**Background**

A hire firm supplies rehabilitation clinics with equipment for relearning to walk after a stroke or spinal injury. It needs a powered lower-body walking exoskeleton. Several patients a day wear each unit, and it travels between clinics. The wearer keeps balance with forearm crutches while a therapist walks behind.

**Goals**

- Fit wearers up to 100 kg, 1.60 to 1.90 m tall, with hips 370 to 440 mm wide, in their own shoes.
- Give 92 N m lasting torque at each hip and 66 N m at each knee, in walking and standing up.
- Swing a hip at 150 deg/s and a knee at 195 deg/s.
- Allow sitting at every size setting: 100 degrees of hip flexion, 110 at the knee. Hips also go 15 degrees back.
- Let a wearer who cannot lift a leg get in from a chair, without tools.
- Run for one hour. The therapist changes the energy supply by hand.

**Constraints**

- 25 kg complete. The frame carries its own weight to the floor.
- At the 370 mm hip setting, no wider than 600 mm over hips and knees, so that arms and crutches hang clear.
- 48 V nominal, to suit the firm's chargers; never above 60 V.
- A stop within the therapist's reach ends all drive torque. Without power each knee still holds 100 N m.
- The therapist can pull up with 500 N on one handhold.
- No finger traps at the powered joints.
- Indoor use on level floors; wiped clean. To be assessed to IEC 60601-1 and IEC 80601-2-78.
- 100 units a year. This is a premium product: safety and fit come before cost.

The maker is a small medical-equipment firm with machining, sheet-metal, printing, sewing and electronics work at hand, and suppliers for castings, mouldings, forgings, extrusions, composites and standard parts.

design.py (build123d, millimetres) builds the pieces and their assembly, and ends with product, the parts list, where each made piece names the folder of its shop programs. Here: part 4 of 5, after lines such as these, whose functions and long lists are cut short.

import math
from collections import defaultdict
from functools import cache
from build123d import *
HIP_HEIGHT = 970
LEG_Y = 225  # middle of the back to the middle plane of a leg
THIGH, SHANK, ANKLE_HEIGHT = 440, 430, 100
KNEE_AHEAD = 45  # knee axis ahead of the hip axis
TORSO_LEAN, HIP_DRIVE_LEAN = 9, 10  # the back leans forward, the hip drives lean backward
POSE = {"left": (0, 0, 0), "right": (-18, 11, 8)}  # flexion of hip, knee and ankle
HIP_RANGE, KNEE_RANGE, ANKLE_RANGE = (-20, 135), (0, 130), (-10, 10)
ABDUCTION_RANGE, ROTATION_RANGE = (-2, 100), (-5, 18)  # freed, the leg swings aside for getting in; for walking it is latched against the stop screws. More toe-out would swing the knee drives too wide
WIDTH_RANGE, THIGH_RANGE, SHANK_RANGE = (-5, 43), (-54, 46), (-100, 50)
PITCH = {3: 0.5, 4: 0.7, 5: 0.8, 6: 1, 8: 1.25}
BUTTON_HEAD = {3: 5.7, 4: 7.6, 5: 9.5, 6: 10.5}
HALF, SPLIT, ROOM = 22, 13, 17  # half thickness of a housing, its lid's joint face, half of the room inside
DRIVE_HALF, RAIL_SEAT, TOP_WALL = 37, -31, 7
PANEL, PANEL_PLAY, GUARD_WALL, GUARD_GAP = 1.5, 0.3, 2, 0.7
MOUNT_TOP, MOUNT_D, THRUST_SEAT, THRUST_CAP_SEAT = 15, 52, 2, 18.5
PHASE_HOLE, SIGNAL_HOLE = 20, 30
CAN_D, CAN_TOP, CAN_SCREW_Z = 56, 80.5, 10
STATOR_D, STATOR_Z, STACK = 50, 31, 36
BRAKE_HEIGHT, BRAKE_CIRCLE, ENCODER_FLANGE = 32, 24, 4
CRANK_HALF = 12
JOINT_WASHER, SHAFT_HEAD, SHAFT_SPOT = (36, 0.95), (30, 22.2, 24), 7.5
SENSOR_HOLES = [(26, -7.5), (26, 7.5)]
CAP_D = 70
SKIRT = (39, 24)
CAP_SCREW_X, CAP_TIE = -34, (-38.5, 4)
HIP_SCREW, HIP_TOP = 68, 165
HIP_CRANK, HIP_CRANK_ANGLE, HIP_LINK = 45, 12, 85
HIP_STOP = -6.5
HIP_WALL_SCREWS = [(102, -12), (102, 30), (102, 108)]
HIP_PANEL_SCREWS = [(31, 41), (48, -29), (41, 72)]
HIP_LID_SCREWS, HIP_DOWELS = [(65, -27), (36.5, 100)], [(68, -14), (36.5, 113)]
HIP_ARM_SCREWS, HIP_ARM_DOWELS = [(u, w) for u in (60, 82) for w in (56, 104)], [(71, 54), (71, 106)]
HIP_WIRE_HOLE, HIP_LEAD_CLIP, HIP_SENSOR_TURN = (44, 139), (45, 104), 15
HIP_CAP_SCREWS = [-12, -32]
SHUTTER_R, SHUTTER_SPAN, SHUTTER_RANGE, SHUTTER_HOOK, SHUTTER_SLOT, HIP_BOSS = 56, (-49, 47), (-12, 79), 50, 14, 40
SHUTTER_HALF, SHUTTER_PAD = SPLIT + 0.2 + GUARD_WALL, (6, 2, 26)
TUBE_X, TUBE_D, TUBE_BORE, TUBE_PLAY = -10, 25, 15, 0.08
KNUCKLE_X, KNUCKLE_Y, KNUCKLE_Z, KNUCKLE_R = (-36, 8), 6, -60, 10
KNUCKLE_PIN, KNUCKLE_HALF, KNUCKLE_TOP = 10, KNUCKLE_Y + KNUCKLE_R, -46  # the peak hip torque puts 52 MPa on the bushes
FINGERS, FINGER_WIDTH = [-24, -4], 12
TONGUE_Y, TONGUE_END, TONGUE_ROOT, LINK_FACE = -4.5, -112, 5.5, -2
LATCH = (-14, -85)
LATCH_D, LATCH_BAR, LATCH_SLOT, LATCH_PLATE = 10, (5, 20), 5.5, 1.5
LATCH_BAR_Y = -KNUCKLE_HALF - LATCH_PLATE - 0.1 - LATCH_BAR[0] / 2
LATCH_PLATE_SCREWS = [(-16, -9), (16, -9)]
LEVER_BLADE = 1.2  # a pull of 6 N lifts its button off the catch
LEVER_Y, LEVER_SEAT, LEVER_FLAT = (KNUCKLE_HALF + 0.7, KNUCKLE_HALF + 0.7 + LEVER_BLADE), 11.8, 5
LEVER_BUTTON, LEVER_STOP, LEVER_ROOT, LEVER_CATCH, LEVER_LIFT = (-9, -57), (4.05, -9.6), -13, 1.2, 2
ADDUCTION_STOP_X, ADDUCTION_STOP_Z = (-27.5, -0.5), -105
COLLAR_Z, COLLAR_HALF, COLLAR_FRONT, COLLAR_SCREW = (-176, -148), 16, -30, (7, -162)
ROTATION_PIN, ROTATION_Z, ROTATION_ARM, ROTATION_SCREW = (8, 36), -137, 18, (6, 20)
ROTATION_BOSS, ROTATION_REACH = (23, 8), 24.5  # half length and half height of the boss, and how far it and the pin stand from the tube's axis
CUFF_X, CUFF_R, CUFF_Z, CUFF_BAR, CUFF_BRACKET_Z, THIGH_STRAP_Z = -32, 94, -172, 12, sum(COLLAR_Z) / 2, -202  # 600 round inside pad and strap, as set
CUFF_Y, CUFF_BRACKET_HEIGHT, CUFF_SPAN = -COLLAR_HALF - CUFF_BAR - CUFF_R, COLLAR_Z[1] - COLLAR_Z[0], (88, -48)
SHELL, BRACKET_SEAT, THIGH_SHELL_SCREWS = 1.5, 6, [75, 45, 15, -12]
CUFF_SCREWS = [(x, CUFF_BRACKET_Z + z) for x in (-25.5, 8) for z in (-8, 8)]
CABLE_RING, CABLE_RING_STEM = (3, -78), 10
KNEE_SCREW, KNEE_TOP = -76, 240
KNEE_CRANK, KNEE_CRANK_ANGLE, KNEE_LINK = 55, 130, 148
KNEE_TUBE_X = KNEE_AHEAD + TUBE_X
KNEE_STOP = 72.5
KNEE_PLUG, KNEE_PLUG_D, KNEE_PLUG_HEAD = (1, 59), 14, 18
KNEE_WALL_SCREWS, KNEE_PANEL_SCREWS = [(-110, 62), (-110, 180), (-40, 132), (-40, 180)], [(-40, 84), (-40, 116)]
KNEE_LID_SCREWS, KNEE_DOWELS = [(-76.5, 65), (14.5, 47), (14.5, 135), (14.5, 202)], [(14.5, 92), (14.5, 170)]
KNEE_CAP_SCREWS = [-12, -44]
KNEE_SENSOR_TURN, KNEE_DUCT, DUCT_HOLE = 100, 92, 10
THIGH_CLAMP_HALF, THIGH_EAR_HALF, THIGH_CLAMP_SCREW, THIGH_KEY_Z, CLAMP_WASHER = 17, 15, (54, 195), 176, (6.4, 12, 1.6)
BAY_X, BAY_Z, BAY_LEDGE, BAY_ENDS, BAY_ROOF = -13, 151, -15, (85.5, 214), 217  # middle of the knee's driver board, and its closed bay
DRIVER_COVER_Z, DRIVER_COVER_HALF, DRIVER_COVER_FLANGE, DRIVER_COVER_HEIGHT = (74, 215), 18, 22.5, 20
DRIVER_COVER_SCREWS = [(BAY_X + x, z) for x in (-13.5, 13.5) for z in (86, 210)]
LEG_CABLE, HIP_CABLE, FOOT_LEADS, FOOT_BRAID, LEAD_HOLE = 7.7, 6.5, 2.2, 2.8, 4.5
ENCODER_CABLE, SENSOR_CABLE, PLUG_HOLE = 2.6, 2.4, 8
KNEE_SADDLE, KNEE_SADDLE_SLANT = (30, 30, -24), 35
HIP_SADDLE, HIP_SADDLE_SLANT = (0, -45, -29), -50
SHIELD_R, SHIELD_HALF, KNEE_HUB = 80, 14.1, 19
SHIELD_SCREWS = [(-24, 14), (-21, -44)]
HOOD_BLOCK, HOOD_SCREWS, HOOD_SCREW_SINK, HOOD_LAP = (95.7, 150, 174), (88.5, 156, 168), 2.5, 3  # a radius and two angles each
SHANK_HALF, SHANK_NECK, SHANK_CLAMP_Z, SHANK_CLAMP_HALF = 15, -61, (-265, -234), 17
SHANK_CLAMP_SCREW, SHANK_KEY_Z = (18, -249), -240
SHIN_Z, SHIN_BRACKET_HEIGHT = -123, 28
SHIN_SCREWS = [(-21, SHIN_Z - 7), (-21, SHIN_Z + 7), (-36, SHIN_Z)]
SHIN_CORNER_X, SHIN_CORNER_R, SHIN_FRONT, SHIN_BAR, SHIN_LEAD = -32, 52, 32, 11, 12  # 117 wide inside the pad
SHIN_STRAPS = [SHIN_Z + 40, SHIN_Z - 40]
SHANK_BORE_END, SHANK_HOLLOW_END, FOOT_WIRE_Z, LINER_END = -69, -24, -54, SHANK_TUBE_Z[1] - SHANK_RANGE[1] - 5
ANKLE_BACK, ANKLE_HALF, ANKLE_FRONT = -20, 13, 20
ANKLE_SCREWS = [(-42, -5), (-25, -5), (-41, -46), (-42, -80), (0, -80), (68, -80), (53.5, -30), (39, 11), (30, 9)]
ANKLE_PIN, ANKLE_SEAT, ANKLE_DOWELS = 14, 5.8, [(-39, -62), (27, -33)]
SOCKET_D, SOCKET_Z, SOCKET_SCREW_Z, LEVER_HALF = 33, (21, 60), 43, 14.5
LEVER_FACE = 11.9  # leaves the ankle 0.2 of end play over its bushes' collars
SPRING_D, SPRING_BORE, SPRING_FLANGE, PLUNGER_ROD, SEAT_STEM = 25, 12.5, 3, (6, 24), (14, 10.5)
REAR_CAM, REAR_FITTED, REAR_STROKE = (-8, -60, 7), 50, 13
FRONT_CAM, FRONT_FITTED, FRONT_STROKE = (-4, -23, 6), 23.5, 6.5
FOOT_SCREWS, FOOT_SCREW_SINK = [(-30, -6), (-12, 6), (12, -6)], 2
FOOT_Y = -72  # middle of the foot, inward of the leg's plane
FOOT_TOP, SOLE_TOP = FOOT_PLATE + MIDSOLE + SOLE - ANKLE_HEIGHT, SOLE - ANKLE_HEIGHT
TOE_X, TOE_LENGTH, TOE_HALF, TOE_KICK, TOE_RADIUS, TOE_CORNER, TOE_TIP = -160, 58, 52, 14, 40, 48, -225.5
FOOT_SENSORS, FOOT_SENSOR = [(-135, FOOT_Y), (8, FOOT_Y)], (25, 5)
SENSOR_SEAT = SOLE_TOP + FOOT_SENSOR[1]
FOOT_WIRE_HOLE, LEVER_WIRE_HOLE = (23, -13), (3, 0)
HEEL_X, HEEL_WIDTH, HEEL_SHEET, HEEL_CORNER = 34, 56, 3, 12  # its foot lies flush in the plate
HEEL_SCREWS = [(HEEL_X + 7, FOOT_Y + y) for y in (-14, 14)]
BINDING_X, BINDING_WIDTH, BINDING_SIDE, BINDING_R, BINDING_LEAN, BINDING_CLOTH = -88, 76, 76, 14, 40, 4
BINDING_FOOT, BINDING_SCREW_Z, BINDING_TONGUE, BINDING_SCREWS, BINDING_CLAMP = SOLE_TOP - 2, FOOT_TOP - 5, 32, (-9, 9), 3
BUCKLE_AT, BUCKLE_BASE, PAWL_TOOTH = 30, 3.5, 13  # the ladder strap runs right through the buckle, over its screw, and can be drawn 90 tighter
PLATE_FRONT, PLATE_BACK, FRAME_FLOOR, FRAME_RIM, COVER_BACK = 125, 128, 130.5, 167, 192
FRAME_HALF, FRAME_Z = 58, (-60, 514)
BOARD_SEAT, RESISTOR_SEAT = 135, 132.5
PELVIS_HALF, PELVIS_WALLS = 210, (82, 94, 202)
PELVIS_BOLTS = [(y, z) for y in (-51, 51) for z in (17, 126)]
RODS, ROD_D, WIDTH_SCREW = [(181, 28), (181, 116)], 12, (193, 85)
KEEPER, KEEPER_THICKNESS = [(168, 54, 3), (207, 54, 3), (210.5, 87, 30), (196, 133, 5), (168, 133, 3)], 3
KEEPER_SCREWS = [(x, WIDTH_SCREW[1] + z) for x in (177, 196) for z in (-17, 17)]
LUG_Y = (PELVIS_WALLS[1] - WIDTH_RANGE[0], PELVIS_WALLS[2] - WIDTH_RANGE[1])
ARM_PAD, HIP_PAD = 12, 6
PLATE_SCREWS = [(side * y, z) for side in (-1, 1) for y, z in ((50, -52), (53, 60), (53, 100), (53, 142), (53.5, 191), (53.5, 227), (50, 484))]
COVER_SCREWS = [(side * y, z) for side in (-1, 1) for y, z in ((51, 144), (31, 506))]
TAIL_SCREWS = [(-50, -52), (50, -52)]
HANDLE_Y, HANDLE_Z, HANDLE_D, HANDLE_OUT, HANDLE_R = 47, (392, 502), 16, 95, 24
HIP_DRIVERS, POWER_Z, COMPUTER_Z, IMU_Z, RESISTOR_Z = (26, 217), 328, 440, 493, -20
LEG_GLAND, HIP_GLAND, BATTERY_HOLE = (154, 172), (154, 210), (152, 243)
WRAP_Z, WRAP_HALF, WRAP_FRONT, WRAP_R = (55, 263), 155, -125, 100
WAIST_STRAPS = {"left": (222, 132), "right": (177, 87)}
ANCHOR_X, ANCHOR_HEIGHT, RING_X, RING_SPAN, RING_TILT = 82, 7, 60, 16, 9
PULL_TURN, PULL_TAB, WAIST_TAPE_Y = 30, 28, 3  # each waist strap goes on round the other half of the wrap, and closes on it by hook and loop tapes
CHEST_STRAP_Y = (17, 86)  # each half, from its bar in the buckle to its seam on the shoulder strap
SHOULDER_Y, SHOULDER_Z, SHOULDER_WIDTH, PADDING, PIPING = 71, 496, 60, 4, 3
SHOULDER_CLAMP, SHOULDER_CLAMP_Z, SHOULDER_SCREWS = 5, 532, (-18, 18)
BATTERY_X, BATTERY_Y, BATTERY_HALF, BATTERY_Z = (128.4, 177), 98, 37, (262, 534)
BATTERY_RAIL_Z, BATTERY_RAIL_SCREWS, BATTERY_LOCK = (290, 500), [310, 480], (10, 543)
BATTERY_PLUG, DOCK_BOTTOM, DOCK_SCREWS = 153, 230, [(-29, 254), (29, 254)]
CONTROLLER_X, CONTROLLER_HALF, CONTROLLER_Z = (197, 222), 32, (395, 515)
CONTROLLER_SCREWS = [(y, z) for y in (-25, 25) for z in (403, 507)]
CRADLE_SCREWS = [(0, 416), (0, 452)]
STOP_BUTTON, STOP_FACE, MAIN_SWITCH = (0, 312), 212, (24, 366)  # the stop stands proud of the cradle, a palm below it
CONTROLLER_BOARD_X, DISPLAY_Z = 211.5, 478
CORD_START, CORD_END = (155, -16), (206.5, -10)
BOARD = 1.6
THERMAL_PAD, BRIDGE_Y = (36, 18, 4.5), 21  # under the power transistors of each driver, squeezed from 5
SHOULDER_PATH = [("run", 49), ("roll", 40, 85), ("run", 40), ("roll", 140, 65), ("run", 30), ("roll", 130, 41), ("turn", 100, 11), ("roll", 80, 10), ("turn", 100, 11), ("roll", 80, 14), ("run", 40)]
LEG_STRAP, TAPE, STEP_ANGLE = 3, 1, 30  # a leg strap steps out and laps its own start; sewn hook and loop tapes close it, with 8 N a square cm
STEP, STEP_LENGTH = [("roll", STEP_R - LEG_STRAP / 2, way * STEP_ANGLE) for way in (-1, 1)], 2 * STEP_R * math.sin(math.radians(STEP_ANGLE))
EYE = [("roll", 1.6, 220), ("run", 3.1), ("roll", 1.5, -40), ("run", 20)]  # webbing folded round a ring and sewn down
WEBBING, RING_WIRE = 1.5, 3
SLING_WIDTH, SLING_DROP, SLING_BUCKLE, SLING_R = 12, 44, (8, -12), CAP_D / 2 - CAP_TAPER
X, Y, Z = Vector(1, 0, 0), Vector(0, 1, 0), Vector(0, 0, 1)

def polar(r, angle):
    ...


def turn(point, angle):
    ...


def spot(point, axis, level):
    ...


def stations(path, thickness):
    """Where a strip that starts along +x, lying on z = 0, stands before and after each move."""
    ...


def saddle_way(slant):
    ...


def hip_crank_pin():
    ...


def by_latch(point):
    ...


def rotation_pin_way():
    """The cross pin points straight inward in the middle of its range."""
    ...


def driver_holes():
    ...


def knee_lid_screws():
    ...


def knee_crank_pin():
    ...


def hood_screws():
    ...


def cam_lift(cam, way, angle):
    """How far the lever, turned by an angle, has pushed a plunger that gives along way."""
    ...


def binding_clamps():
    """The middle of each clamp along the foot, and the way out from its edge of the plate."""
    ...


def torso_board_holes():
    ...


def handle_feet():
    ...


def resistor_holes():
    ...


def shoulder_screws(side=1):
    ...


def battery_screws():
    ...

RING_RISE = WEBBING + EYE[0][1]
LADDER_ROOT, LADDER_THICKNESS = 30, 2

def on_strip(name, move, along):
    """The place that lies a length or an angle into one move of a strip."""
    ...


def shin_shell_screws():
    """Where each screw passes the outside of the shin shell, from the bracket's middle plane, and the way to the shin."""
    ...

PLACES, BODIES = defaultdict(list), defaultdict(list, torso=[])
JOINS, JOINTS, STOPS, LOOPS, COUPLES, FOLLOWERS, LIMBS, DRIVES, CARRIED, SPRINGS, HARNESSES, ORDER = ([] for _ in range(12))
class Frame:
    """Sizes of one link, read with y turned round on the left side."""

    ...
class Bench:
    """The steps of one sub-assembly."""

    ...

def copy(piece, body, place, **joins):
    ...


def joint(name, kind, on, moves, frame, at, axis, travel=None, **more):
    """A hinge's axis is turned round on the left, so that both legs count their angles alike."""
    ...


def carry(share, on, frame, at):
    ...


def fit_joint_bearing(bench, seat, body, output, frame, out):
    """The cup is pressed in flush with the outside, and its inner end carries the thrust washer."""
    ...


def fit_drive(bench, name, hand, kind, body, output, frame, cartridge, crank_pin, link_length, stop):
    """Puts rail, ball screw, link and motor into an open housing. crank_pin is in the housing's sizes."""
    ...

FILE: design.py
def close_drive(bench, parts, hand, kind, body, output, frame, dowels, screws, sensor_turn, crank, screw_way):
    """Lid, joint shaft and angle sensor. The shaft's set screw comes in from the side of screw_way in the crank's frame."""
    bench.screws("Dowel 5x12", body, frame, dowels, Y, SPLIT - 6.5, press=parts["housing"])
    lid = Bench(f"{body} lid")
    parts["lid"] = lid.put(f"{kind} lid {hand}", body, frame)
    fit_joint_bearing(lid, parts["lid"], body, output, frame, Y)
    bench.take(lid, frame, Y, 40)
    bench.put("Countersunk screw M4x16", body, frame, Y, [frame.at(spot(p, Y, level), Y) for p, level in screws])
    bench.put("Joint shaft", output, crank, Y, crank.at((0, 0, 0), Y, screw_way))
    bench.put("Set screw M5x8", output, crank, screw_way, crank.at(screw_way * (SHAFT_SPOT + 8), screw_way), 30)
    end = frame.at(Y * (0.5 - HALF), Y)
    bench.put("Sensor magnet", output, frame, -Y, end, glue=bench.put("Magnet nut", output, frame, -Y, end))
    seat = frame.at(Y * -HALF, -Y, spot(polar(1, sensor_turn), Y, 0))
    parts["sensor"], parts["sensor seat"] = bench.put("Angle sensor board", body, frame, -Y, seat), seat


def cap_sensor(bench, parts, kind, body, frame, sensor_turn):
    parts["sensor cap"] = bench.put(f"{kind} sensor cap", body, frame, -Y, parts["sensor seat"], 30)
    bench.screws("Button screw M3x12", body, frame, [turn(p, sensor_turn) for p in SENSOR_HOLES], -Y, -HALF - 8)


def cap_motor(bench, parts, piece, body, cartridge, heights):
    parts["inner cap"] = bench.put(f"Inner {piece}", body, cartridge, -Y, cartridge.place, 45)
    parts["cap"] = bench.put(f"Outer {piece}", body, cartridge, Y, cartridge.place)
    bench.screws("Button screw M3x16", body, cartridge, [(CAP_SCREW_X, z) for z in heights], Y, SKIRT[1])
    bench.screws("Button screw M3x8", body, cartridge, [(CAP_SCREW_X, heights[0])], -Y, -SKIRT[1])
    bench.screws("Plastics screw", body, cartridge, [CAP_TIE], Y, 2.5)


def fit_shutter(bench, name, body, hip, housing):
    unit = Bench(name)
    shutter = unit.put("Hip shutter", name, hip)
    for out in (Y, -Y):
        felt = unit.screws("Shutter pad", name, hip, [polar(SHUTTER_PAD[2], SHUTTER_SPAN[1] - 12)], out, out.Y * SHUTTER_HALF, glue=shutter)[0]
    bench.take(unit, hip, Y, 60)
    bench.swung(hip, Y, SHUTTER_RANGE[1])
    joint(name, "hinge", body, name, hip, (0, 0, 0), Y, SHUTTER_RANGE, holds_by=[felt, housing])
    return shutter


def build_hip(side, hand, hip, thigh, torso):
    bench, body, output = Bench(f"{side} hip drive"), f"{side} hip arm", f"{side} hip crank"
    flexion, cartridge = POSE[side][0], hip.moved((HIP_SCREW, 0, HIP_TOP), toward=-1)
    pin = turn(hip_crank_pin(), HIP_DRIVE_LEAN - flexion)
    parts = fit_drive(bench, f"{side} hip", hand, "Hip", body, output, hip, cartridge, pin, HIP_LINK, HIP_STOP)
    later, bench.steps = bench.steps[1:], bench.steps[:1]  # the arm is screwed on from inside the empty housing
    arm = Bench(body)
    parts["arm"] = arm.put(f"Hip arm {hand}", body, torso)
    arm.screws("Dowel 5x12", body, hip, HIP_ARM_DOWELS, Y, -ROOM - 12.2, press=parts["arm"])  # these carry the hip's torque
    bench.take(arm, torso, -Y, 60)
    bench.screws("Countersunk screw M5x16", body, hip, HIP_ARM_SCREWS, Y, -ROOM, 60)
    parts["grommet"] = bench.screws("Hip grommet", body, hip, [HIP_WIRE_HOLE], -Y, -HALF)[0]
    parts["clip"] = bench.put("Lead clip", body, hip, -Y, hip.at(spot(HIP_LEAD_CLIP, Y, -HALF), -Y, Z), glue=parts["housing"])
    bench.steps += later
    shutter = fit_shutter(bench, f"{side} hip shutter", body, hip, parts["housing"])
    parts["crank"] = bench.put(f"Hip crank {hand}", output, thigh, Vector(-1, 0, -1).normalized(), travel=120)
    FOLLOWERS.append({"joint": f"{side} hip shutter", "between": [shutter, parts["crank"]], "pushed": True})
    bench.screws("Crank pin", output, thigh, [hip_crank_pin()], Y, 0, press=parts["crank"])
    gap = (KNUCKLE_Z - ADDUCTION_STOP_Z + 3) * math.tan(math.radians(-ABDUCTION_RANGE[0]))
    # The stop screws stand backed right off; at fitting they are run in until the latch has no play
    bench.screws("Set screw M8x12", output, thigh, [(x, ADDUCTION_STOP_Z) for x in ADDUCTION_STOP_X], -Y, LINK_FACE - gap - 12)
    bench.put("Latch plate", output, thigh, -Y, thigh.flat(spot(LATCH, Y, -KNUCKLE_HALF - LATCH_PLATE / 2), LATCH_PLATE), 20)
    bench.screws("Button screw M3x6", output, thigh, [by_latch(p) for p in LATCH_PLATE_SCREWS], -Y, -KNUCKLE_HALF - LATCH_PLATE)
    close_drive(bench, parts, hand, "Hip", body, output, hip, HIP_DOWELS, [(p, HALF - PANEL) for p in HIP_LID_SCREWS], HIP_SENSOR_TURN, thigh, Z)
    bench.put("Hip side cover", body, hip, Y, hip.flat(Y * (HALF - PANEL / 2), PANEL))
    bench.screws("Button screw M3x16", body, hip, HIP_WALL_SCREWS, Y, HALF)
    bench.screws("Button screw M3x5", body, hip, HIP_PANEL_SCREWS, Y, HALF)
    cap_sensor(bench, parts, "Hip", body, hip, HIP_SENSOR_TURN)
    cap_motor(bench, parts, f"hip cap {hand}", body, cartridge, HIP_CAP_SCREWS)
    joint(f"{side} hip", "hinge", body, output, hip, (0, 0, 0), Y, [a - flexion for a in HIP_RANGE])
    return bench, parts


def build_thigh(side, hand, thigh):
    bench, body, tube_body, latch_body = Bench(f"{side} thigh"), f"{side} upper thigh", f"{side} thigh tube", f"{side} latch"
    link = bench.put(f"Upper thigh link {hand}", body, thigh)
    for x, way in zip(FINGERS, (-X, X)):
        bench.put("Knuckle bush", body, thigh, way, thigh.at((x - FINGER_WIDTH / 2, KNUCKLE_Y, KNUCKLE_Z), X), press=link)
    for point, top in ((LEVER_STOP, LEVER_Y[1]), (LEVER_BUTTON, LEVER_Y[0] + LEVER_CATCH)):
        bench.screws("Lever stop pin", body, thigh, [by_latch(point)], Y, top - 8, press=link)
    latch = Bench(latch_body)
    pin = latch.put("Latch pin", latch_body, thigh, at=thigh.at(spot(LATCH, Y, 0), Y, X))
    lever = latch.put("Release lever", latch_body, thigh, -Y, thigh.flat(spot(LATCH, Y, sum(LEVER_Y) / 2), LEVER_BLADE))
    washer = latch.put("Wave washer", body, thigh, -Y, thigh.at(spot(LATCH, Y, KNUCKLE_HALF), Y))
    bench.take(latch, thigh, Y, 60)
    bench.put("Latch clip", latch_body, thigh, -X, thigh.at(spot(LATCH, Y, LINK_FACE - 1.02), Y, X), snap=pin)
    bench.put("Latch bar", latch_body, thigh, X, thigh.at((LATCH[0] - LATCH_BAR[1] / 2, LATCH_BAR_Y, LATCH[1]), X), press=pin)
    bench.put("Cable ring", body, thigh, -X, thigh.at((KNUCKLE_X[0] + CABLE_RING_STEM, *CABLE_RING), Y, -X), glue=link)
    axis, out = thigh.moved((TUBE_X, 0, 0)), rotation_pin_way()
    slider = bench.put(f"Thigh tube {hand}", tube_body, axis, -Z, travel=80)
    cross_pin = bench.put("Rotation pin", tube_body, axis, out, axis.at(out * ROTATION_REACH + Z * ROTATION_Z, -out), press=slider)
    backed_off = {}
    for name, way, turns in (("toe-out screw", -X, 6.5), ("toe-in screw", X, 2.5)):
        name, d = f"{side} {name}", ROTATION_SCREW[0]
        tip = (out * ROTATION_ARM + way * (ROTATION_PIN[0] / 2 + 0.38 * d * out.X)) / -out.Y + Z * ROTATION_Z
        setter = bench.put("Set screw M6x20", name, axis, way, axis.at(tip + way * ROTATION_SCREW[1], way), 30)
        joint(name, "screw", body, name, axis, tip, way, (0, 360 * turns), pitch=PITCH[d])
        backed_off[name] = 360 * turns
    bench.screws("Cap screw M5x25", body, thigh, [COLLAR_SCREW], Y, COLLAR_HALF - 5)
    lifted = {f"{side} lever catch": LEVER_LIFT}
    LIMBS.append({"name": f"{side} lever catch", "of": lever, "box": [[-20, -68, -1], [4, LEVER_ROOT, 3]], "at": thigh.point(*spot(by_latch((0, LEVER_ROOT)), Y, sum(LEVER_Y) / 2)),
                  "axis": thigh.way(X * thigh.side), "range": [0, LEVER_LIFT]})
    joint(f"{side} abduction", "hinge", f"{side} hip crank", body, thigh, (0, KNUCKLE_Y, KNUCKLE_Z), X, ABDUCTION_RANGE, after={**lifted, f"{side} release": 90}, holds_by="load")
    joint(f"{side} release", "hinge", body, latch_body, thigh, spot(LATCH, Y, 0), Y, (0, 90), after=lifted, holds_by=[washer, lever])
    joint(f"{side} rotation", "hinge", body, tube_body, axis, (0, 0, 0), -Z, ROTATION_RANGE, after=backed_off, holds_by=[setter, cross_pin])
    return bench, {"tube": slider}


def head_seat(r):
    """From the outside of a rolled shell to the head of an M4 screw, whose rim bears in its hollow."""
    return r - math.sqrt((r - SHELL) ** 2 - (BUTTON_HEAD[4] / 2) ** 2)


def fit_cuff(bench, body, thigh):
    centre = Vector(CUFF_X, CUFF_Y, 0)

    def rim(r, angle, z):
        out = Vector(*polar(1, angle))
        return thigh.at(centre + out * r + Z * z, -out, out.cross(Z))

    bench.put("Cuff bracket", body, thigh, -Y, thigh.at(Z * CUFF_BRACKET_Z, Z * thigh.side, X))
    bench.screws("Cap screw M5x16", body, thigh, CUFF_SCREWS, -Y, -COLLAR_HALF - BRACKET_SEAT)
    inward = -Vector(*polar(1, 45))
    shell = bench.put("Thigh shell", body, thigh, inward, rim(CUFF_R, CUFF_SPAN[0], CUFF_Z))
    for angle in THIGH_SHELL_SCREWS:
        bench.put("Button screw M4x8", body, thigh, -Vector(*polar(1, angle)), rim(CUFF_R - head_seat(CUFF_R), angle, CUFF_BRACKET_Z), 30)
    bench.put("Thigh pad", body, thigh, inward, rim(CUFF_R - SHELL, CUFF_SPAN[0] + 3, CUFF_Z), glue=shell)  # on self-adhesive hook-and-loop tape
    start = rim(CUFF_R + LEG_STRAP, 90, THIGH_STRAP_Z) * on_strip("thigh_strap", 2, STEP_ANGLE).inverse()
    strap = bench.put("Thigh strap", body, thigh, "wound", start, glue=shell)  # it goes right round the shell, so the glue only keeps it in place
    bench.put("Thigh loop tape", body, thigh, "wound", start * Pos(0, 0, -TAPE), sew=strap)
    bench.put("Thigh hook tape", body, thigh, "wound", start * on_strip("thigh_strap", 4, STEP_LENGTH) * Pos(0, 0, LEG_STRAP), sew=strap)
    carry("thigh", shell, thigh, centre - Z * 0.43 * THIGH)


def fit_ankle_spring(bench, side, foot, seat, spring, cam, fitted, stroke, out):
    """A preloaded cartridge, screwed into its wall from inside. It gives along out."""
    body, name, lift = f"{side} foot", f"{side} {spring.lower()}", cam_lift(cam, out, POSE[side][2])
    unit, face = Bench(name), spot(cam[:2], Y, 0) + out * (cam[2] + SPRING_FLANGE)
    base, tip = face + out * fitted, face + out * lift
    unit.put(seat, body, foot, at=foot.at(base, -out))
    coil = unit.put(spring + " pressed" * (lift > 0), name, foot, -out, foot.at(base, -out))
    plunger = unit.put("Spring plunger", name, foot, -out, foot.at(tip, -out))
    unit.put("Button screw M4x8", name, foot, out, foot.at(tip + out * PLUNGER_ROD[1], out))
    bench.take(unit, foot, [out * -7, Y * 50])
    joint(name, "slide", body, name, foot, tip, out, (-lift, stroke - lift))
    SPRINGS.append({"copy": coil, "from": [body, foot.point(*base)], "to": [name, foot.point(*tip)]})
    return name, plunger


def fit_binding(bench, body, hand, foot):
    inner, outer = (foot.at((BINDING_X, FOOT_Y + out.Y * (TOE_HALF + BINDING_CLOTH), BINDING_FOOT), -out, Z) for out in (-Y, Y))
    flap, seat = Bench(f"{body} flap"), outer * on_strip("buckle_flap", 2, BUCKLE_AT)
    slope = Vector(0, *polar(1, BINDING_LEAN))
    flap.put(f"Buckle flap {hand}", body, foot, at=outer)
    flap.put("Ratchet buckle", body, foot, slope, seat * Rot(0, 180, 0))
    flap.put("Large washer M4", body, foot, -slope, seat * Pos(0, 0, BINDING_CLOTH), 15)
    flap.put("Button screw M4x8", body, foot, -slope, seat * Pos(0, 0, BINDING_CLOTH + 1), 15)
    binding = bench.put("Foot binding", body, foot, -Y, inner, 120)
    bench.take(flap, foot, Y, 120)
    for middle, out in binding_clamps():
        face = FOOT_Y + out.Y * (TOE_HALF + BINDING_CLOTH)
        bench.put("Binding clamp", body, foot, out, foot.at((middle, face, BINDING_SCREW_Z), out, X), 20)
        bench.screws("Countersunk screw M4x12", body, foot, [(middle + x, BINDING_SCREW_Z) for x in BINDING_SCREWS], out, face + out.Y * BINDING_CLAMP, 20)
    bench.put("Ladder strap", body, foot, "threaded", inner * Pos(BINDING_SIDE - LADDER_ROOT, 0, -LADDER_THICKNESS), sew=binding)


def build_foot(side, hand, shank, foot):
    bench, body, leg = Bench(f"{side} foot"), f"{side} foot", f"{side} lower shank"
    ankle = shank.moved((0, 0, -SHANK))
    parts = {"housing": bench.put(f"Ankle housing {hand}", body, foot)}
    parts["grommet"] = bench.screws("Lead grommet", body, foot, [FOOT_WIRE_HOLE], -Z, FOOT_TOP + 3, glue=parts["housing"])[0]
    bench.put("Ankle pin", body, foot, Y, foot.at((0, 0, 0), Y), press=parts["housing"])
    bench.screws("Dowel 5x12", body, foot, ANKLE_DOWELS, Y, ANKLE_HALF - 8, press=parts["housing"])
    parts["plate"] = bench.put(f"Footplate {hand}", body, foot, -Z)
    bench.screws("Countersunk screw M5x16", body, foot, FOOT_SCREWS, -Z, SOLE_TOP + FOOT_SCREW_SINK)
    bench.screws("Footplate sleeve", body, foot, [FOOT_WIRE_HOLE], -Z, FOOT_TOP, glue=parts["plate"])
    parts["sensors"] = bench.screws("Foot load sensor", body, foot, FOOT_SENSORS, -Z, SENSOR_SEAT, glue=parts["plate"])
    parts["midsole"] = bench.put(f"Midsole {hand}", body, foot, -Z, glue=parts["plate"])
    bench.put(f"Sole {hand}", body, foot, -Z, glue=[parts["midsole"], parts["plate"]])
    plungers = [fit_ankle_spring(bench, side, foot, "Spring seat", "Ankle spring", REAR_CAM, REAR_FITTED, REAR_STROKE, X),
                fit_ankle_spring(bench, side, foot, "Toe spring seat", "Toe spring", FRONT_CAM, FRONT_FITTED, FRONT_STROKE, -X)]
    lever = Bench(leg)
    parts["lever"] = lever.put(f"Ankle lever {hand}", leg, ankle)
    for out in (Y, -Y):
        lever.put("Ankle bush", leg, ankle, out, ankle.at(out * LEVER_FACE, -out), press=parts["lever"])
    parts["lever grommet"] = lever.screws("Cord grommet", leg, ankle, [LEVER_WIRE_HOLE], Z, SOCKET_Z[0], press=parts["lever"])[0]
    parts["tube"] = lever.put("Shank tube", leg, shank, Z, shank.at((0, 0, 0), Z, X * shank.side), glue=parts["lever"])
    lever.screws("Button screw M3x6", leg, ankle, [(0, SOCKET_SCREW_Z)], -Y, -SOCKET_D / 2)
    bench.take(lever, foot, Y, 50)
    FOLLOWERS.extend({"joint": name, "between": [plunger, parts["lever"]], "toward": -1} for name, plunger in plungers)
    STOPS.extend({"joint": f"{side} ankle", "at": a - POSE[side][2], "between": [parts["lever"], parts["housing"]]} for a in ANKLE_RANGE)
    bench.put(f"Ankle cover {hand}", body, foot, Y)
    bench.screws("Countersunk screw M3x12", body, foot, ANKLE_SCREWS, Y, ANKLE_FRONT)
    bench.put("Heel cup", body, foot, Z, foot.at((HEEL_X, FOOT_Y, FOOT_TOP - HEEL_SHEET)))
    bench.screws("Countersunk screw M4x10", body, foot, HEEL_SCREWS, Z, FOOT_TOP, 20)
    fit_binding(bench, body, hand, foot)
    carry("foot", parts["plate"], foot, (-50, FOOT_Y, FOOT_TOP + 40))
    joint(f"{side} ankle", "hinge", leg, body, foot, (0, 0, 0), Y, [a - POSE[side][2] for a in ANKLE_RANGE])
    return bench, parts


def build_knee(side, hand, knee, shank):
    bench, body, output = Bench(f"{side} leg"), f"{side} knee drive", f"{side} shank"
    flexion, cartridge = POSE[side][1], knee.moved((KNEE_SCREW, 0, KNEE_TOP))
    parts = fit_drive(bench, f"{side} knee", hand, "Knee", body, output, knee, cartridge, turn(knee_crank_pin(), flexion), KNEE_LINK, KNEE_STOP)
    bench.screws("Duct grommet", body, knee, [polar(KNEE_DUCT, KNEE_SENSOR_TURN)], -Y, 3 - HALF, glue=parts["housing"])
    bench.put("Knee hood", body, knee, Y)
    bench.screws("Plastics screw", body, knee, hood_screws(), -Y, HOOD_SCREW_SINK - HALF)
    shielded = Bench(output)
    parts["shank"] = shielded.put(f"Shank link {hand}", output, shank)
    shielded.put(f"Knee shield {hand}", output, shank, [spot(polar(20, 140), Y, 0), Z * 40, X * -60])
    shielded.screws("Countersunk screw M3x12", output, shank, SHIELD_SCREWS, -Y, -SHIELD_HALF)
    bench.take(shielded, knee, spot(polar(1, 305), Y, 0), 120)
    bench.swung(knee, -Y, 120 - flexion)
    parts["grommet"] = bench.screws("Cord grommet", output, shank, [(0, FOOT_WIRE_Z)], -Y, 3 - CRANK_HALF, press=parts["shank"])[0]
    liner = Bench(f"{side} liner")
    parts["liner grommet"] = liner.put("Lead grommet", output, shank, -Z, shank.at(Z * LINER_END), glue=liner.put("Shank liner", output, shank, glue=parts["shank"]))
    bench.take(liner, shank, -Z, 220)
    bench.screws("Crank pin", output, shank, [knee_crank_pin()], Y, 0, press=parts["shank"])
    close_drive(bench, parts, hand, "Knee", body, output, knee, KNEE_DOWELS, knee_lid_screws(), KNEE_SENSOR_TURN, shank, X)
    bench.put("Knee side cover", body, knee, Y, knee.flat(Y * (HALF - PANEL / 2), PANEL))
    bench.screws("Button screw M3x16", body, knee, KNEE_WALL_SCREWS, Y, HALF)
    bench.screws("Button screw M3x8", body, knee, KNEE_PANEL_SCREWS, Y, HALF)
    bench.screws("Inspection plug", body, knee, [KNEE_PLUG], Y, HALF, press=parts["lid"])
    seat = knee.at((BAY_X, BAY_LEDGE, BAY_Z), Y, X * -knee.side)
    bench.put("Thermal pad", body, knee, Y, seat * Pos(0, BRIDGE_Y, -THERMAL_PAD[2]), glue=parts["housing"])
    parts["driver"] = bench.put("Motor driver", body, knee, Y, seat)
    parts["board screw"] = bench.screws("Button screw M3x8", body, knee, driver_holes(), Y, BAY_LEDGE + BOARD, 60)[0]
    cap_motor(bench, parts, f"knee cap {hand}", body, cartridge, KNEE_CAP_SCREWS)
    joint(f"{side} knee", "hinge", body, output, knee, (0, 0, 0), -Y, [a - flexion for a in KNEE_RANGE])
    return bench, parts


def fit_shin_support(bench, body, shank):
    def start(lead, inset, z):
        return shank.at((SHIN_CORNER_X + lead, -SHANK_HALF - SHIN_BAR - inset, z), -Y, -X)

    bench.put("Shin bracket", body, shank, -Y, shank.at(Z * SHIN_Z, Z * shank.side, X))
    bench.screws("Cap screw M5x16", body, shank, SHIN_SCREWS, -Y, -SHANK_HALF - BRACKET_SEAT)
    shell = bench.put("Shin shell", body, shank, X, start(SHIN_LEAD, 0, SHIN_Z), 120)
    for (point, inward), seat in zip(shin_shell_screws(), (head_seat(SHIN_CORNER_R), SHELL, SHELL)):
        bench.put("Button screw M4x8", body, shank, inward, shank.at(point + inward * seat + Z * SHIN_Z, inward), 30)
    bench.put("Shin pad", body, shank, X, start(SHIN_LEAD + 6, SHELL, SHIN_Z + 3), 120, glue=shell)  # on self-adhesive hook-and-loop tape
    for z in SHIN_STRAPS:
        root = start(0, -LEG_STRAP, z)
        strap = bench.put("Shin strap", body, shank, "wound", root, glue=shell)  # it goes right round the shell, so the glue only keeps it in place
        bench.put("Shin loop tape", body, shank, "wound", root * Pos(0, 0, -TAPE), sew=strap)
        bench.put("Shin hook tape", body, shank, "wound", root * on_strip("shin_strap", 6, STEP_ANGLE) * Pos(0, 0, LEG_STRAP), sew=strap)
    carry("shank", shell, shank, (-10, FOOT_Y, -0.43 * SHANK))


def build_battery(side, frame):
    bench = Bench(f"{side} battery")
    case = bench.put("Battery case", "torso", frame)
    cells, guard = copy("Cell block", "torso", frame.at()), copy("Protection board", "torso", frame.at())
    JOINS.append([guard, cells, "glue"])
    bench.step([cells, guard], frame, -Z, 290)
    base = Bench(f"{side} battery base")
    plug = base.put("Battery plug", "torso", frame, Z, frame.at((BATTERY_PLUG, 0, BATTERY_Z[0])), glue=base.put("Battery base", "torso", frame))
    bench.take(base, frame, -Z, 40)
    bench.screws("Plastics screw", "torso", frame, battery_screws(), X, BATTERY_X[1])
    return bench, {"case": case, "guard": guard, "plug": plug}


def build_controller(torso):
    bench = Bench("hand controller")
    case = bench.put("Controller case", "torso", torso)
    bench.put("Key plate", "torso", torso, -X, glue=case)
    bench.put("Display", "torso", torso, -X, torso.at((CONTROLLER_BOARD_X + BOARD, 0, DISPLAY_Z), X, Y), glue=case)
    board = bench.put("Keypad board", "torso", torso, -X, torso.at((CONTROLLER_BOARD_X, 0, sum(CONTROLLER_Z) / 2), X, Y))
    socket = bench.screws("Cord socket", "torso", torso, [CORD_END], Z, CONTROLLER_Z[1], glue=case)[0]
    bench.put("Controller back", "torso", torso, -X)
    bench.screws("Plastics screw", "torso", torso, CONTROLLER_SCREWS, -X, CONTROLLER_BOARD_X - 2)
    return bench, {"case": case, "socket": socket, "board": board}


def build_back(main, torso):
    parts = {"frame": main.put("Back frame", "torso", torso), "pelvis": main.put("Pelvic block", "torso", torso, X)}
    main.screws("Cap screw M5x20", "torso", torso, PELVIS_BOLTS, -X, FRAME_RIM - 10, 70)
    parts["resistor"] = main.put("Brake resistor", "torso", torso, X, torso.at((RESISTOR_SEAT, 0, RESISTOR_Z), X, Y))
    main.screws("Button screw M3x6", "torso", torso, resistor_holes(), X, RESISTOR_SEAT + 2.5)
    for side, s in (("left", -1), ("right", 1)):
        for cable, point in (("Leg", LEG_GLAND), ("Hip", HIP_GLAND)):
            parts[side, cable] = main.screws(f"{cable} cable gland", "torso", Frame(torso.place, s), [point], Y, FRAME_HALF)[0]
        seat = torso.at((BOARD_SEAT, s * HIP_DRIVERS[0], HIP_DRIVERS[1]), X, Y)
        main.put("Thermal pad", "torso", torso, X, seat * Pos(0, BRIDGE_Y, -THERMAL_PAD[2]), glue=parts["frame"])
        parts[f"{side} driver"] = main.put("Motor driver", "torso", torso, X, seat)
    for name, z in (("Power", POWER_Z), ("Computer", COMPUTER_Z), ("Inertial", IMU_Z)):
        parts[name] = main.put(f"{name} board", "torso", torso, X, torso.at((BOARD_SEAT, 0, z), X, Y))
    parts["board screw"] = main.screws("Button screw M3x8", "torso", torso, torso_board_holes(), X, BOARD_SEAT + BOARD)[0]
    parts["socket"] = main.screws("Cord socket", "torso", torso, [CORD_START], Z, FRAME_Z[1], glue=parts["frame"])[0]
    return parts


def fit_back_plate(main, torso, back):
    bench = Bench("back plate")
    plate = back["plate"] = bench.put("Back plate", "torso", torso)
    for side, s in (("left", -1), ("right", 1)):
        frame = Frame(torso.place, s)
        bench.screws("Clinch nut M4", "torso", frame, [(ANCHOR_X, z) for z in WAIST_STRAPS[side]], -Y, WRAP_HALF, press=plate)
        bench.screws("Clinch nut M4", "torso", frame.moved((0, BATTERY_Y, 0)), [BATTERY_LOCK], -X, PLATE_FRONT, press=plate)
    main.take(bench, torso, -X, 200)
    carry("trunk", plate, torso, (0, 0, 320))
    main.screws("Button screw M4x10", "torso", torso, PLATE_SCREWS, -X, PLATE_FRONT)


def links(side, s):
    flexion, bend, tilt = POSE[side]
    torso = Frame(Pos(0, 0, HIP_HEIGHT) * Rot(0, -TORSO_LEAN, 0), s)
    root = Frame(Pos(0, s * LEG_Y, HIP_HEIGHT), s)
    hip, thigh = root.moved((0, 0, 0), HIP_DRIVE_LEAN), root.moved((0, 0, 0), flexion)
    knee = thigh.moved((-KNEE_AHEAD, 0, -THIGH))
    shank = knee.moved((0, 0, 0), -bend)
    return torso, hip, thigh, knee, shank, shank.moved((0, 0, -SHANK), tilt)


def mount_hip(main, side, hand, s):
    torso, hip, thigh, *_ = links(side, s)
    drive, hip_parts = build_hip(side, hand, hip, thigh, torso)
    main.take(drive, torso, [X * -40, Y * 150])
    main.screws("Guide rod", "torso", torso, RODS, Y, PELVIS_WALLS[0], 150)
    main.screws("Set screw M6x8", "torso", torso, [(sum(PELVIS_WALLS[:2]) / 2, z) for _, z in RODS], -X, FRAME_RIM, 20)
    spindle = f"{side} width screw"
    screw = main.screws("Width screw", spindle, torso, [WIDTH_SCREW], Y, PELVIS_HALF - 3, 90)[0]
    main.put("Width keeper", "torso", torso, Y, torso.flat(Y * (PELVIS_HALF + KEEPER_THICKNESS / 2), KEEPER_THICKNESS))
    main.screws("Button screw M4x10", "torso", torso, KEEPER_SCREWS, Y, PELVIS_HALF + KEEPER_THICKNESS)
    joint(f"{side} width", "slide", "torso", f"{side} hip arm", torso, spot(WIDTH_SCREW, Y, LUG_Y[1]), Y, WIDTH_RANGE)
    joint(spindle, "hinge", "torso", spindle, torso, spot(WIDTH_SCREW, Y, PELVIS_HALF), Y * s)
    COUPLES.append({"follows": spindle, "drive": f"{side} width", "ratio": -360 / PITCH[8], "between": [screw, hip_parts["arm"]]})
    return hip_parts

def build_side(main, back, hip_parts, side, hand, s):
    torso, hip, thigh, knee, shank, foot = links(side, s)
    pack = torso.moved((0, BATTERY_Y, 0))
    leg, knee_parts = build_knee(side, hand, knee, shank)
    lower, foot_parts = build_foot(side, hand, shank, foot)
    leg.take(lower, shank, -Z, 120)
    leg.screws("Button screw M4x8", f"{side} shank", shank, [(0, SHANK_KEY_Z)], -Y, -SHANK_CLAMP_HALF)  # its tip runs in the keyway
    leg.screws("Cap screw M5x25", f"{side} shank", shank, [SHANK_CLAMP_SCREW], Y, SHANK_CLAMP_HALF - 5)
    cap_sensor(leg, knee_parts, "Knee", f"{side} knee drive", knee, KNEE_SENSOR_TURN)
    upper, thigh_parts = build_thigh(side, hand, thigh)
    leg.take(upper, thigh, Z, 140)
    leg.screws("Button screw M4x8", f"{side} knee drive", knee, [(KNEE_TUBE_X, THIGH_KEY_Z)], -Y, -THIGH_CLAMP_HALF)
    leg.screws("Washer M6", f"{side} knee drive", knee, [THIGH_CLAMP_SCREW], Y, THIGH_EAR_HALF - 6)
    leg.screws("Cap screw M6x25", f"{side} knee drive", knee, [THIGH_CLAMP_SCREW], Y, THIGH_EAR_HALF - 6 + CLAMP_WASHER[2])
    fit_shin_support(leg, f"{side} shank", shank)
    fit_cuff(leg, f"{side} upper thigh", thigh)
    main.take(leg, thigh, [Z * -25, Y * 1, Z * -45])
    main.put("Knuckle pin", f"{side} hip crank", thigh, -X, thigh.at((sum(KNUCKLE_X) / 2, KNUCKLE_Y, KNUCKLE_Z), X), 46, press=hip_parts["crank"])
    joint(f"{side} thigh length", "slide", f"{side} thigh tube", f"{side} knee drive", knee, (KNEE_TUBE_X, 0, THIGH_KEY_Z), -Z, THIGH_RANGE, holds_by=[knee_parts["housing"], thigh_parts["tube"]])
    joint(f"{side} shank length", "slide", f"{side} shank", f"{side} lower shank", shank, (0, 0, SHANK_KEY_Z), -Z, SHANK_RANGE, holds_by=[knee_parts["shank"], foot_parts["tube"]])
    main.put("Hip pad", f"{side} hip arm", hip, [Y * -3, Z * -30, X * -200], hip.flat(Y * (-HALF - ARM_PAD - HIP_PAD / 2), HIP_PAD), glue=hip_parts["arm"])  # on hook-and-loop tape

    main.put("Battery rail", "torso", pack, X)
    main.screws("Button screw M4x8", "torso", pack, [(0, z) for z in BATTERY_RAIL_SCREWS], -X, PLATE_FRONT)
    dock = main.put(f"Battery dock {hand}", "torso", pack, X, travel=80)
    main.screws("Plastics screw", "torso", pack, DOCK_SCREWS, -X, PLATE_FRONT)
    socket = back[side, "dock"] = main.put("Dock socket", "torso", pack, Z, pack.at((BATTERY_PLUG, 0, BATTERY_Z[0])), glue=dock)
    cover = main.put("Driver cover", f"{side} knee drive", knee, Y, knee.at((BAY_X, HALF, 0), Z, X * s))
    main.screws("Button screw M3x12", f"{side} knee drive", knee, DRIVER_COVER_SCREWS, Y, HALF + 5)
    wire_hip(side, torso, hip, back, hip_parts, back[side, "Hip"], socket)
    wire_leg(side, torso, hip, thigh, knee, back, hip_parts, knee_parts, back[side, "Leg"], socket, cover)
    wire_knee(side, knee, knee_parts)
    wire_foot(side, knee, shank, foot, knee_parts, foot_parts)


def dock_battery(main, back, side, s):
    torso = links(side, s)[0]
    pack = torso.moved((0, BATTERY_Y, 0))
    battery, parts = build_battery(side, pack)
    main.take(battery, pack, Z, 320)
    main.screws("Battery lock screw", "torso", pack, [BATTERY_LOCK], X, BATTERY_X[0] + 4)
    wire_battery(side, torso, pack, back, parts, back[side, "dock"])


def finish_back(main, torso, back):
    main.put("Therapist handle", "torso", torso, X, [torso.at((FRAME_RIM, s * HANDLE_Y, HANDLE_Z[0])) for s in (-1, 1)])
    main.screws("Cap screw M6x25", "torso", torso, handle_feet(), -X, FRAME_RIM - 10, 80)
    cover = Bench("electronics cover")
    cover.put("Electronics cover", "torso", torso)
    back["stop"] = cover.screws("Stop button", "torso", torso, [STOP_BUTTON], X, STOP_FACE)[0]
    back["switch"] = cover.screws("Main switch", "torso", torso, [MAIN_SWITCH], X, COVER_BACK)[0]
    cover.screws("Stop button nut", "torso", torso, [STOP_BUTTON], -X, STOP_FACE - 2.5, 60)
    back["switch nut"] = cover.screws("Main switch nut", "torso", torso, [MAIN_SWITCH], -X, COVER_BACK - 2.5)[0]
    cradle = cover.put("Controller cradle", "torso", torso, X)
    cover.screws("Plastics screw", "torso", torso, CRADLE_SCREWS, X, COVER_BACK + 2)
    main.take(cover, torso, X, 60)
    main.put("Tail cover", "torso", torso, X)
    main.screws("Button screw M3x8", "torso", torso, COVER_SCREWS + TAIL_SCREWS, X, FRAME_RIM + 3)
    controller, parts = build_controller(torso)
    main.take(controller, torso, Z, 130)
    JOINS.append([parts["case"], cradle, "rests"])
    plugs = [copy("Cord plug", "torso", place, press=owner["socket"]) for place, owner in zip(PLACES["Cord socket"], (back, parts))]  # they snap in
    main.step([copy("Coiled cord", "torso", torso.place), *plugs], torso, Z)
    wire_back(torso, back, parts)


def fit_harness_straps(main, torso, back):
    across = Plane((PLATE_FRONT - 15, 0, 0), x_dir=Y, z_dir=X).location
    for piece in ("Back pad", "Sacral pad"):
        main.put(piece, "torso", torso, -X, torso.place * across, glue=back["plate"])  # pads and wrap sit on self-adhesive hook-and-loop tape
    wrap = main.put("Torso wrap", "torso", torso, -X, torso.at((WRAP_FRONT, 1, sum(WRAP_Z) / 2), X, Y), 300, glue=back["plate"])
    straps = []
    for side, hand, s in (("left", "L", -1), ("right", "R", 1)):
        frame = Frame(torso.place, s)
        for z in WAIST_STRAPS[side]:
            front_bar, wing = RING_X - RING_SPAN / 2, WRAP_HALF + PLATE_BACK - PLATE_FRONT
            ring = main.put("Strap ring", "torso", frame, -X, frame.at((front_bar, WRAP_HALF + RING_RISE, z), Vector(*polar(1, RING_TILT)), Z), 200)
            out, ahead = Vector(*polar(1, 180 + PULL_TURN)), Vector(*polar(1, 270 + PULL_TURN))
            eye = Vector(WRAP_FRONT + WRAP_R, WRAP_R - WRAP_HALF, z) + out * (WRAP_R + 2 * TAPE + RING_RISE) + ahead * PULL_TAB
            closure = frame.at((WRAP_FRONT, -WAIST_TAPE_Y, z), -X, -Y)
            main.put("Waist loop tape", "torso", frame, -X, closure, sew=wrap)
            pull = main.put("Pull ring", "torso", frame, -X, frame.at(eye, ahead, Z))
            strap = main.put("Waist strap", "torso", frame, "threaded", frame.at((front_bar, WRAP_HALF, z), Y, -X) * stations(EYE[::-1], WEBBING)[-1].inverse(), tie=[ring, pull])  # the rings lie in sewn loops
            main.put("Waist hook tape", "torso", frame, "threaded", closure * Pos(0, 0, TAPE), sew=strap)
            main.put("Ring anchor", "torso", frame, Y, frame.at((ANCHOR_X, wing, z), Y, X), 12)
            main.screws("Button screw M4x12", "torso", frame, [(ANCHOR_X, z)], Y, wing + ANCHOR_HEIGHT, 14)
        start = frame.at((PLATE_FRONT, SHOULDER_Y, SHOULDER_Z), -X, Z)
        along = [start * place for place in stations([(*m[:2], m[2] * s) if m[0] == "turn" else m for m in SHOULDER_PATH], PADDING)]
        straps.append(main.put(f"Shoulder strap {hand}", "torso", frame, -X, start, 100))
        main.put(f"Shoulder piping {hand}", "torso", frame, -X, along[5] * Pos(0, 0, -PIPING), sew=straps[-1])
        main.put("Shoulder clamp", "torso", frame, -X, frame.at((PLATE_FRONT - PADDING, SHOULDER_Y, SHOULDER_CLAMP_Z), -X, Y), 40)
        main.screws("Countersunk screw M4x12", "torso", frame, shoulder_screws(), X, PLATE_BACK)
        lock = main.put("Ladder lock", "torso", frame, Y, along[-1] * Pos(17.5, 0, -WEBBING), 120)
        main.put(f"Shoulder tail {hand}", "torso", frame, "threaded", along[-1] * Pos(-38, 0, -WEBBING), sew=[straps[-1], lock, wrap])  # it doubles back through the ladder lock, which sets its length
    chest = torso.at((PLATE_FRONT, 0, SHOULDER_Z), -X, Z) * stations(SHOULDER_PATH, PADDING)[4] * Pos(15, 0, 0) * Rot(180, 0, 90)
    bench = Bench("chest strap")
    halves = [copy(piece, "torso", chest) for piece in ("Chest buckle", "Chest buckle plug")]
    bench.step(halves, torso, None)
    for half, strap, start in zip(halves, straps[::-1], (-CHEST_STRAP_Y[1], CHEST_STRAP_Y[0])):
        bench.put("Chest strap", "torso", torso, "threaded", chest * Pos(start, 0, 0), sew=[half, strap])  # it doubles back round the buckle's bar
    main.take(bench, torso, -X)


def hang_sling(main, hip, parts):
    """The loop of the arm sling is tied round the left motor cap, and its buckle hangs outside."""
    start = hip.at((HIP_SCREW + SLING_BUCKLE[0], CAP_D / 2, HIP_TOP + SLING_BUCKLE[1] - 10), Y, Z)
    buckle = main.put("Sling buckle", "left hip arm", hip, Y, start * Pos(10, 0, 0))
    main.put("Sling loop", "left hip arm", hip, "tied", start * Pos(0, SLING_WIDTH / 2 + 0.1, 0), sew=buckle, rests=parts["cap"])  # drawn tight round the cap


# ---- Wiring but for the leg cables
# BAT1, BAT2: 48 V from the two packs, each through a 20 A fuse and an ideal diode on the power board.
# VMOT: 48 V, switched by the stop button's first contact and by ENABLE, with a ramp of 60 ms; feeds each driver through a 10 A fuse, and above 58 V the brake resistor.
# CONTROL: 48 V for the two converters, through a 2 A fuse and a transistor that the main switch turns on, with a ramp of 20 ms.
# +24 V, 1.1 A, from CONTROL through a 1.5 A fuse, the stop button's second contact and ENABLE: both knee brakes and the gate drive
# of all four bridges, and the relays on the hip drivers, which short the motors' windings when it fails. Returned energy cannot reach it, so the stop closes the brakes and ends the torque whatever the motors or processors do.
# ENABLE comes from a latch on the computer board. The stop, the watchdog and an overworked brake resistor clear it through SAFE; only a fresh start sets it.
# +12 V, 1 A, from CONTROL through a 1.5 A fuse: the logic of the drivers, the computer and the hand controller.
# Each driver has its motor on J2, encoder on J3 and joint sensor on J5; a knee driver also has its brake on J4 and the foot's sensors on J6.
# A hip's encoder and sensor cables lie beside its phases and are screened, with the drain in the driver's GND contact. A knee's are short, and run apart.
PHASES = [(net, f"AWG18 silicone {colour}", 9) for net, colour in zip("UVW", ("red", "yellow", "blue"))]
DRIVE_BUS = [*[("+48V", "AWG18 silicone red", 2.5)] * 2, ("+12V", "AWG20 silicone yellow", 0.2), ("+24V", "AWG20 silicone orange", 0.5), *[("GND", "AWG18 silicone black", 2.8)] * 2,
             ("CANH", "AWG22 silicone white", 0.05), ("CANL", "AWG22 silicone blue", 0.05)]
ENCODER_NETS, SENSOR_NETS, KEYPAD_NETS = "+3V3 GND ENC_A ENC_B ENC_Z", "+3V3 GND SDA SCL", "+12V GND TO_KEYS FROM_KEYS"
SIGNAL_COLOURS = ("red", "black", "white", "blue", "green", "grey", "yellow")
FREE_LENGTHS = {  # from each end or hold to the next
    "left hip cable": [70, 145, 70, 55, 45, 17, 200, 85, 90, 75],
    "left hip supply": [125],
    "left leg cable": [185, 185, 865, 70],
    "left knee motor": [110],
    "left knee encoder and brake": [65, 34, 115, 38, 50],
    "left knee sensor": [95],
    "left foot sensors": [45, 80, 80, 45, 21, 33, 34],
    "left shank cord": [75, 264, 178, 100, 160],
    "left pack leads": [70],
    "left battery feed": [135],
    "right hip cable": [70, 145, 70, 55, 45, 17, 200, 85, 95, 80],
    "right hip supply": [125],
    "right leg cable": [185, 185, 865, 70],
    "right knee motor": [110],
    "right knee encoder and brake": [65, 34, 115, 50, 37],
    "right knee sensor": [95],
    "right foot sensors": [45, 80, 80, 45, 21, 33, 34],
    "right shank cord": [75, 264, 178, 100, 160],
    "right pack leads": [70],
    "right battery feed": [135],
    "brake resistor": [75, 75, 130, 100, 90],
    "computer link": [60],
    "inertial link": [37],
    "switches": [115, 125],
    "back socket": [55],
    "controller socket": [30],
}


def signals(nets, size="AWG28 silicone"):
    return [(net, f"{size} {colour}", 0.2) for net, colour in zip(nets.split(), SIGNAL_COLOURS)]


class Harness:
    def __init__(self, name, after):
        self.ends, self.holds, self.runs, self.wires, self.cables, self.lengths = {}, {}, [], [], [], iter(FREE_LENGTHS.get(name, ()))
        HARNESSES.append({"name": name, "after": after, "ends": self.ends, "holds": self.holds, "runs": self.runs, "wires": self.wires, "cables": self.cables})

    def plug(self, key, board, ref, **more):
        self.ends[key] = {"board": board, "ref": ref, **more}

    def end(self, key, on, by, frame, at, out, row, **more):
        self.ends[key] = {"on": on, "by": by, "at": frame.point(*at), "out": frame.way(out), "row": frame.way(row), **more}

    def hold(self, key, frame, at, along, **more):
        self.holds[key] = {"at": frame.point(*at), "along": frame.way(along), **more}

    def run(self, frame, *way, **more):
        """Through ends, holds and points of the frame. A point in a list is in the product's sizes."""
        via = []
        for k, stop in enumerate(way, 1):
            via += [frame.point(*stop) if isinstance(stop, (tuple, Vector)) else stop]
            via += [next(self.lengths, 0)] if isinstance(stop, str) and k < len(way) else []
        self.runs.append({"via": via, **more})

    def connect(self, start, end, cores, first=1):
        self.wires += [[net, f"{start}.{first + k}", f"{end}.{k + 1}", size, amps] for k, (net, size, amps) in enumerate(cores)]

    def cable(self, kind, d, start, end, nets):
        cores = [[net, str(pin), str(pin), colour, 0.05] for pin, (net, colour) in enumerate(zip(nets.split(), SIGNAL_COLOURS), 1)]
        self.cables.append({"kind": f"{len(cores)}x0.05 {kind}", "d": d, "from": start, "to": end, "cores": cores})

    def motor_leads(self, parts, cartridge):
        self.end("motor", parts["winding"], "lead", cartridge, (PHASE_HOLE + 1, 0, STATOR_Z - 4), -Z, Y, pitch=2.4)
        self.connect("phases", "motor", PHASES)

    def encoder_leads(self, parts, cartridge, seat):
        self.end("encoder", parts["encoder"], "JST GH 5", cartridge, (14, 0, seat + 6.3), X, Y, fitted_in_place=True)

    def drive_bus(self, power, outlet):
        self.plug("power", power, f"J{outlet + 2}", keyed="by its length")
        self.connect("power", "driver", [(net.replace("+48V", f"DRIVE{outlet}>+48V"), *core) for net, *core in DRIVE_BUS])


def wire_hip(side, torso, hip, back, parts, gland, mounted):
    driver, c, s = back[f"{side} driver"], hip.moved((HIP_SCREW, 0, HIP_TOP), toward=-1), torso.side
    cable = Harness(f"{side} hip cable", parts["last"])
    for key, ref in (("phases", "J2"), ("count", "J3"), ("angle", "J5")):
        cable.plug(key, driver, ref, after=mounted, fitted_in_place=True)
    cable.motor_leads(parts, c)
    cable.encoder_leads(parts, c, CAN_TOP)
    cable.plug("sensor", parts["sensor"], "J1", after=parts["sensor"], fitted_in_place=True)
    cable.cable("screened PTFE cable", ENCODER_CABLE, "count", "encoder", ENCODER_NETS)
    cable.cable("screened PTFE cable", SENSOR_CABLE, "angle", "sensor", SENSOR_NETS)
    cable.hold("grommet", hip, spot(HIP_WIRE_HOLE, Y, -20), Y, by=parts["grommet"])
    cable.hold("fork", hip, (45, -36, 142), (0.2, -0.85, 0.5))
    cable.hold("gland", torso, spot(HIP_GLAND, Y, FRAME_HALF + 6), Y, by=gland, after=mounted)
    cable.hold("low", hip, (45, -HALF - 1.3, 56), Z, by="tape", on=parts["housing"], after=parts["sensor"])
    cable.hold("high", hip, spot(HIP_LEAD_CLIP, Y, -HALF - 1 - SENSOR_CABLE / 2), Z, by=parts["clip"], after=parts["sensor"])
    cable.run(c, "motor", (PHASE_HOLE, 0, THRUST_CAP_SEAT), (PHASE_HOLE, 0, 6), (PHASE_HOLE, 0, -TOP_WALL), (22, -5, -21), "grommet")
    cable.run(c, "encoder", (26, 0, 86.5), (30.5, 0, 78), (30.5, 0, 20), (SIGNAL_HOLE, 0, -8), (27, -6, -22), "grommet")
    cable.run(hip, "sensor", (52, -25, 14), (60, -25, 24), (50, -24, 40), "low", "high", (44, -26, 126), "fork")
    cable.run(hip, "grommet", "fork", cover="braid")
    cable.run(torso, "fork", (104, 174, 138), (136, 162, 176), (153, 122, 206), "gland", cover="braid")
    cable.run(torso, "gland", (158, 38, 216), (165, 29, 236), (164, 26, 253), "phases")
    cable.run(torso, "gland", (151, 41, 220), (149, 39, 252), (151, 30 - 6 * s, 267), "count")
    cable.run(torso, "gland", (152, 41, 204), (149, 37, 186), (151, 27 - 5 * s, 172), "angle")
    supply = Harness(f"{side} hip supply", mounted)
    supply.plug("driver", driver, "J1")
    supply.drive_bus(back["Power"], 2 + (s > 0))
    supply.run(torso, "power", (172, 10, 280), (178, 12, 246), (173, 22, 210), "driver", cover="ties")


def wire_leg(side, torso, hip, thigh, knee, back, hip_parts, parts, gland, mounted, cover):
    cable = Harness(f"{side} leg cable", mounted)
    cable.plug("driver", parts["driver"], "J1", fitted_in_place=True)
    cable.drive_bus(back["Power"], 1 + 3 * (torso.side > 0))
    cable.hold("gland", torso, spot(LEG_GLAND, Y, FRAME_HALF + 6), Y, by=gland)
    cable.hold("hip", hip.moved((HIP_SCREW, 0, HIP_TOP), toward=-1), HIP_SADDLE, saddle_way(HIP_SADDLE_SLANT), by=hip_parts["inner cap"])
    cable.hold("knee", knee, (BAY_X, HALF + LEG_CABLE / 2, DRIVER_COVER_Z[0] + 8), Z, by=cover, after=cover)
    guide = [Vector(KNEE_SCREW, 0, KNEE_TOP) + KNEE_SADDLE + saddle_way(KNEE_SADDLE_SLANT) * a for a in (-16, 0, 16)]
    ring = [thigh.point(*p) for p in ((-58, -2, -40), (-54, *CABLE_RING), (-52, 14, -125), (-60, 27, -170))]
    cable.run(torso, "power", (173, 31, 281), (181, 40, 245), (180, 38, 200), (168, 30, 176), (157, 38, 172), "gland", cover="ties")
    cable.run(torso, "gland", (155, 118, 168), (152, 166, 142), (136, 184, 114), "hip", cover="braid")
    cable.run(knee, "hip", hip.point(20, -37, 88), hip.point(-32, -22, 26), *ring, *guide, (-90, 31, 166), (-128, 31, 116), (-148, 30, 56), (-130, 30, 8), (-90, 30, -5), (-44, 29, 10), (-18, 27, 44), "knee", cover="braid")
    cable.run(knee, "knee", (BAY_X, 26, 108), (BAY_X, 20, 127), "driver")


def on_sensor(x, y, height):
    """A point under the knee's sensor cap."""
    return spot(turn((x, y), KNEE_SENSOR_TURN), Y, -HALF - height)


def wire_knee(side, knee, parts):
    c, s, top = knee.moved((KNEE_SCREW, 0, KNEE_TOP)), knee.side, CAN_TOP + BRAKE_HEIGHT
    motor = Harness(f"{side} knee motor", parts["last"])
    motor.plug("phases", parts["driver"], "J2", after=parts["board screw"], fitted_in_place=True)
    motor.motor_leads(parts, c)
    motor.run(knee, "motor", c.point(PHASE_HOLE, 0, THRUST_CAP_SEAT), c.point(PHASE_HOLE, 0, 6), c.point(PHASE_HOLE, 0, -TOP_WALL), (-51, 6, 217), (-40, 9, 207), (-27, 10, 197), (-17, 10, 192), "phases")
    leads = Harness(f"{side} knee encoder and brake", parts["last"])
    leads.plug("count", parts["driver"], "J3", after=parts["board screw"], fitted_in_place=True)
    leads.plug("release", parts["driver"], "J4", after=parts["board screw"], fitted_in_place=True)
    leads.encoder_leads(parts, c, top)
    leads.connect("count", "encoder", signals(ENCODER_NETS))
    leads.end("brake", parts["brake"], "lead", c, (28, 6, top - 8), -Z, Y, pitch=1.3)
    leads.connect("release", "brake", [("+24V", "AWG26 silicone orange", 0.5), ("BRAKE", "AWG26 silicone brown", 0.5)])
    leads.hold("can", c, (CAN_D / 2 + 1.8, 0, 73), Z, by="tape", on=parts["can"])
    leads.hold("notch", knee, (-40, -5.2, 208), X, by="glue", on=parts["housing"])
    leads.run(c, "encoder", (25, 0, top + 6), (30.2, 0, top), (30.2, 0, 90), "can")
    leads.run(c, "brake", "can")
    leads.run(knee, "can", c.point(SIGNAL_HOLE, 0, 10), c.point(SIGNAL_HOLE, 0, -10), (-49, -3, 215), "notch")
    for key, x, z in (("count", BAY_X + 6 * s, 206), ("release", BAY_X - 6 * s, 208)):
        leads.run(knee, "notch", (x - 7, 3, z + 2), (x - 1, 4, z - 3), key)
    angle = Harness(f"{side} knee sensor", parts["sensor"])
    angle.plug("sensor", parts["sensor"], "J1")
    angle.plug("angle", parts["driver"], "J5", keyed="by its colour")
    angle.connect("angle", "sensor", signals(SENSOR_NETS))
    angle.run(knee, "sensor", on_sensor(60, 2, 3.5), on_sensor(80, 2, 3.5), on_sensor(KNEE_DUCT, 2, -4), (BAY_X - 3, -4, 91), (BAY_X + 3 * s, 3, 96), "angle")
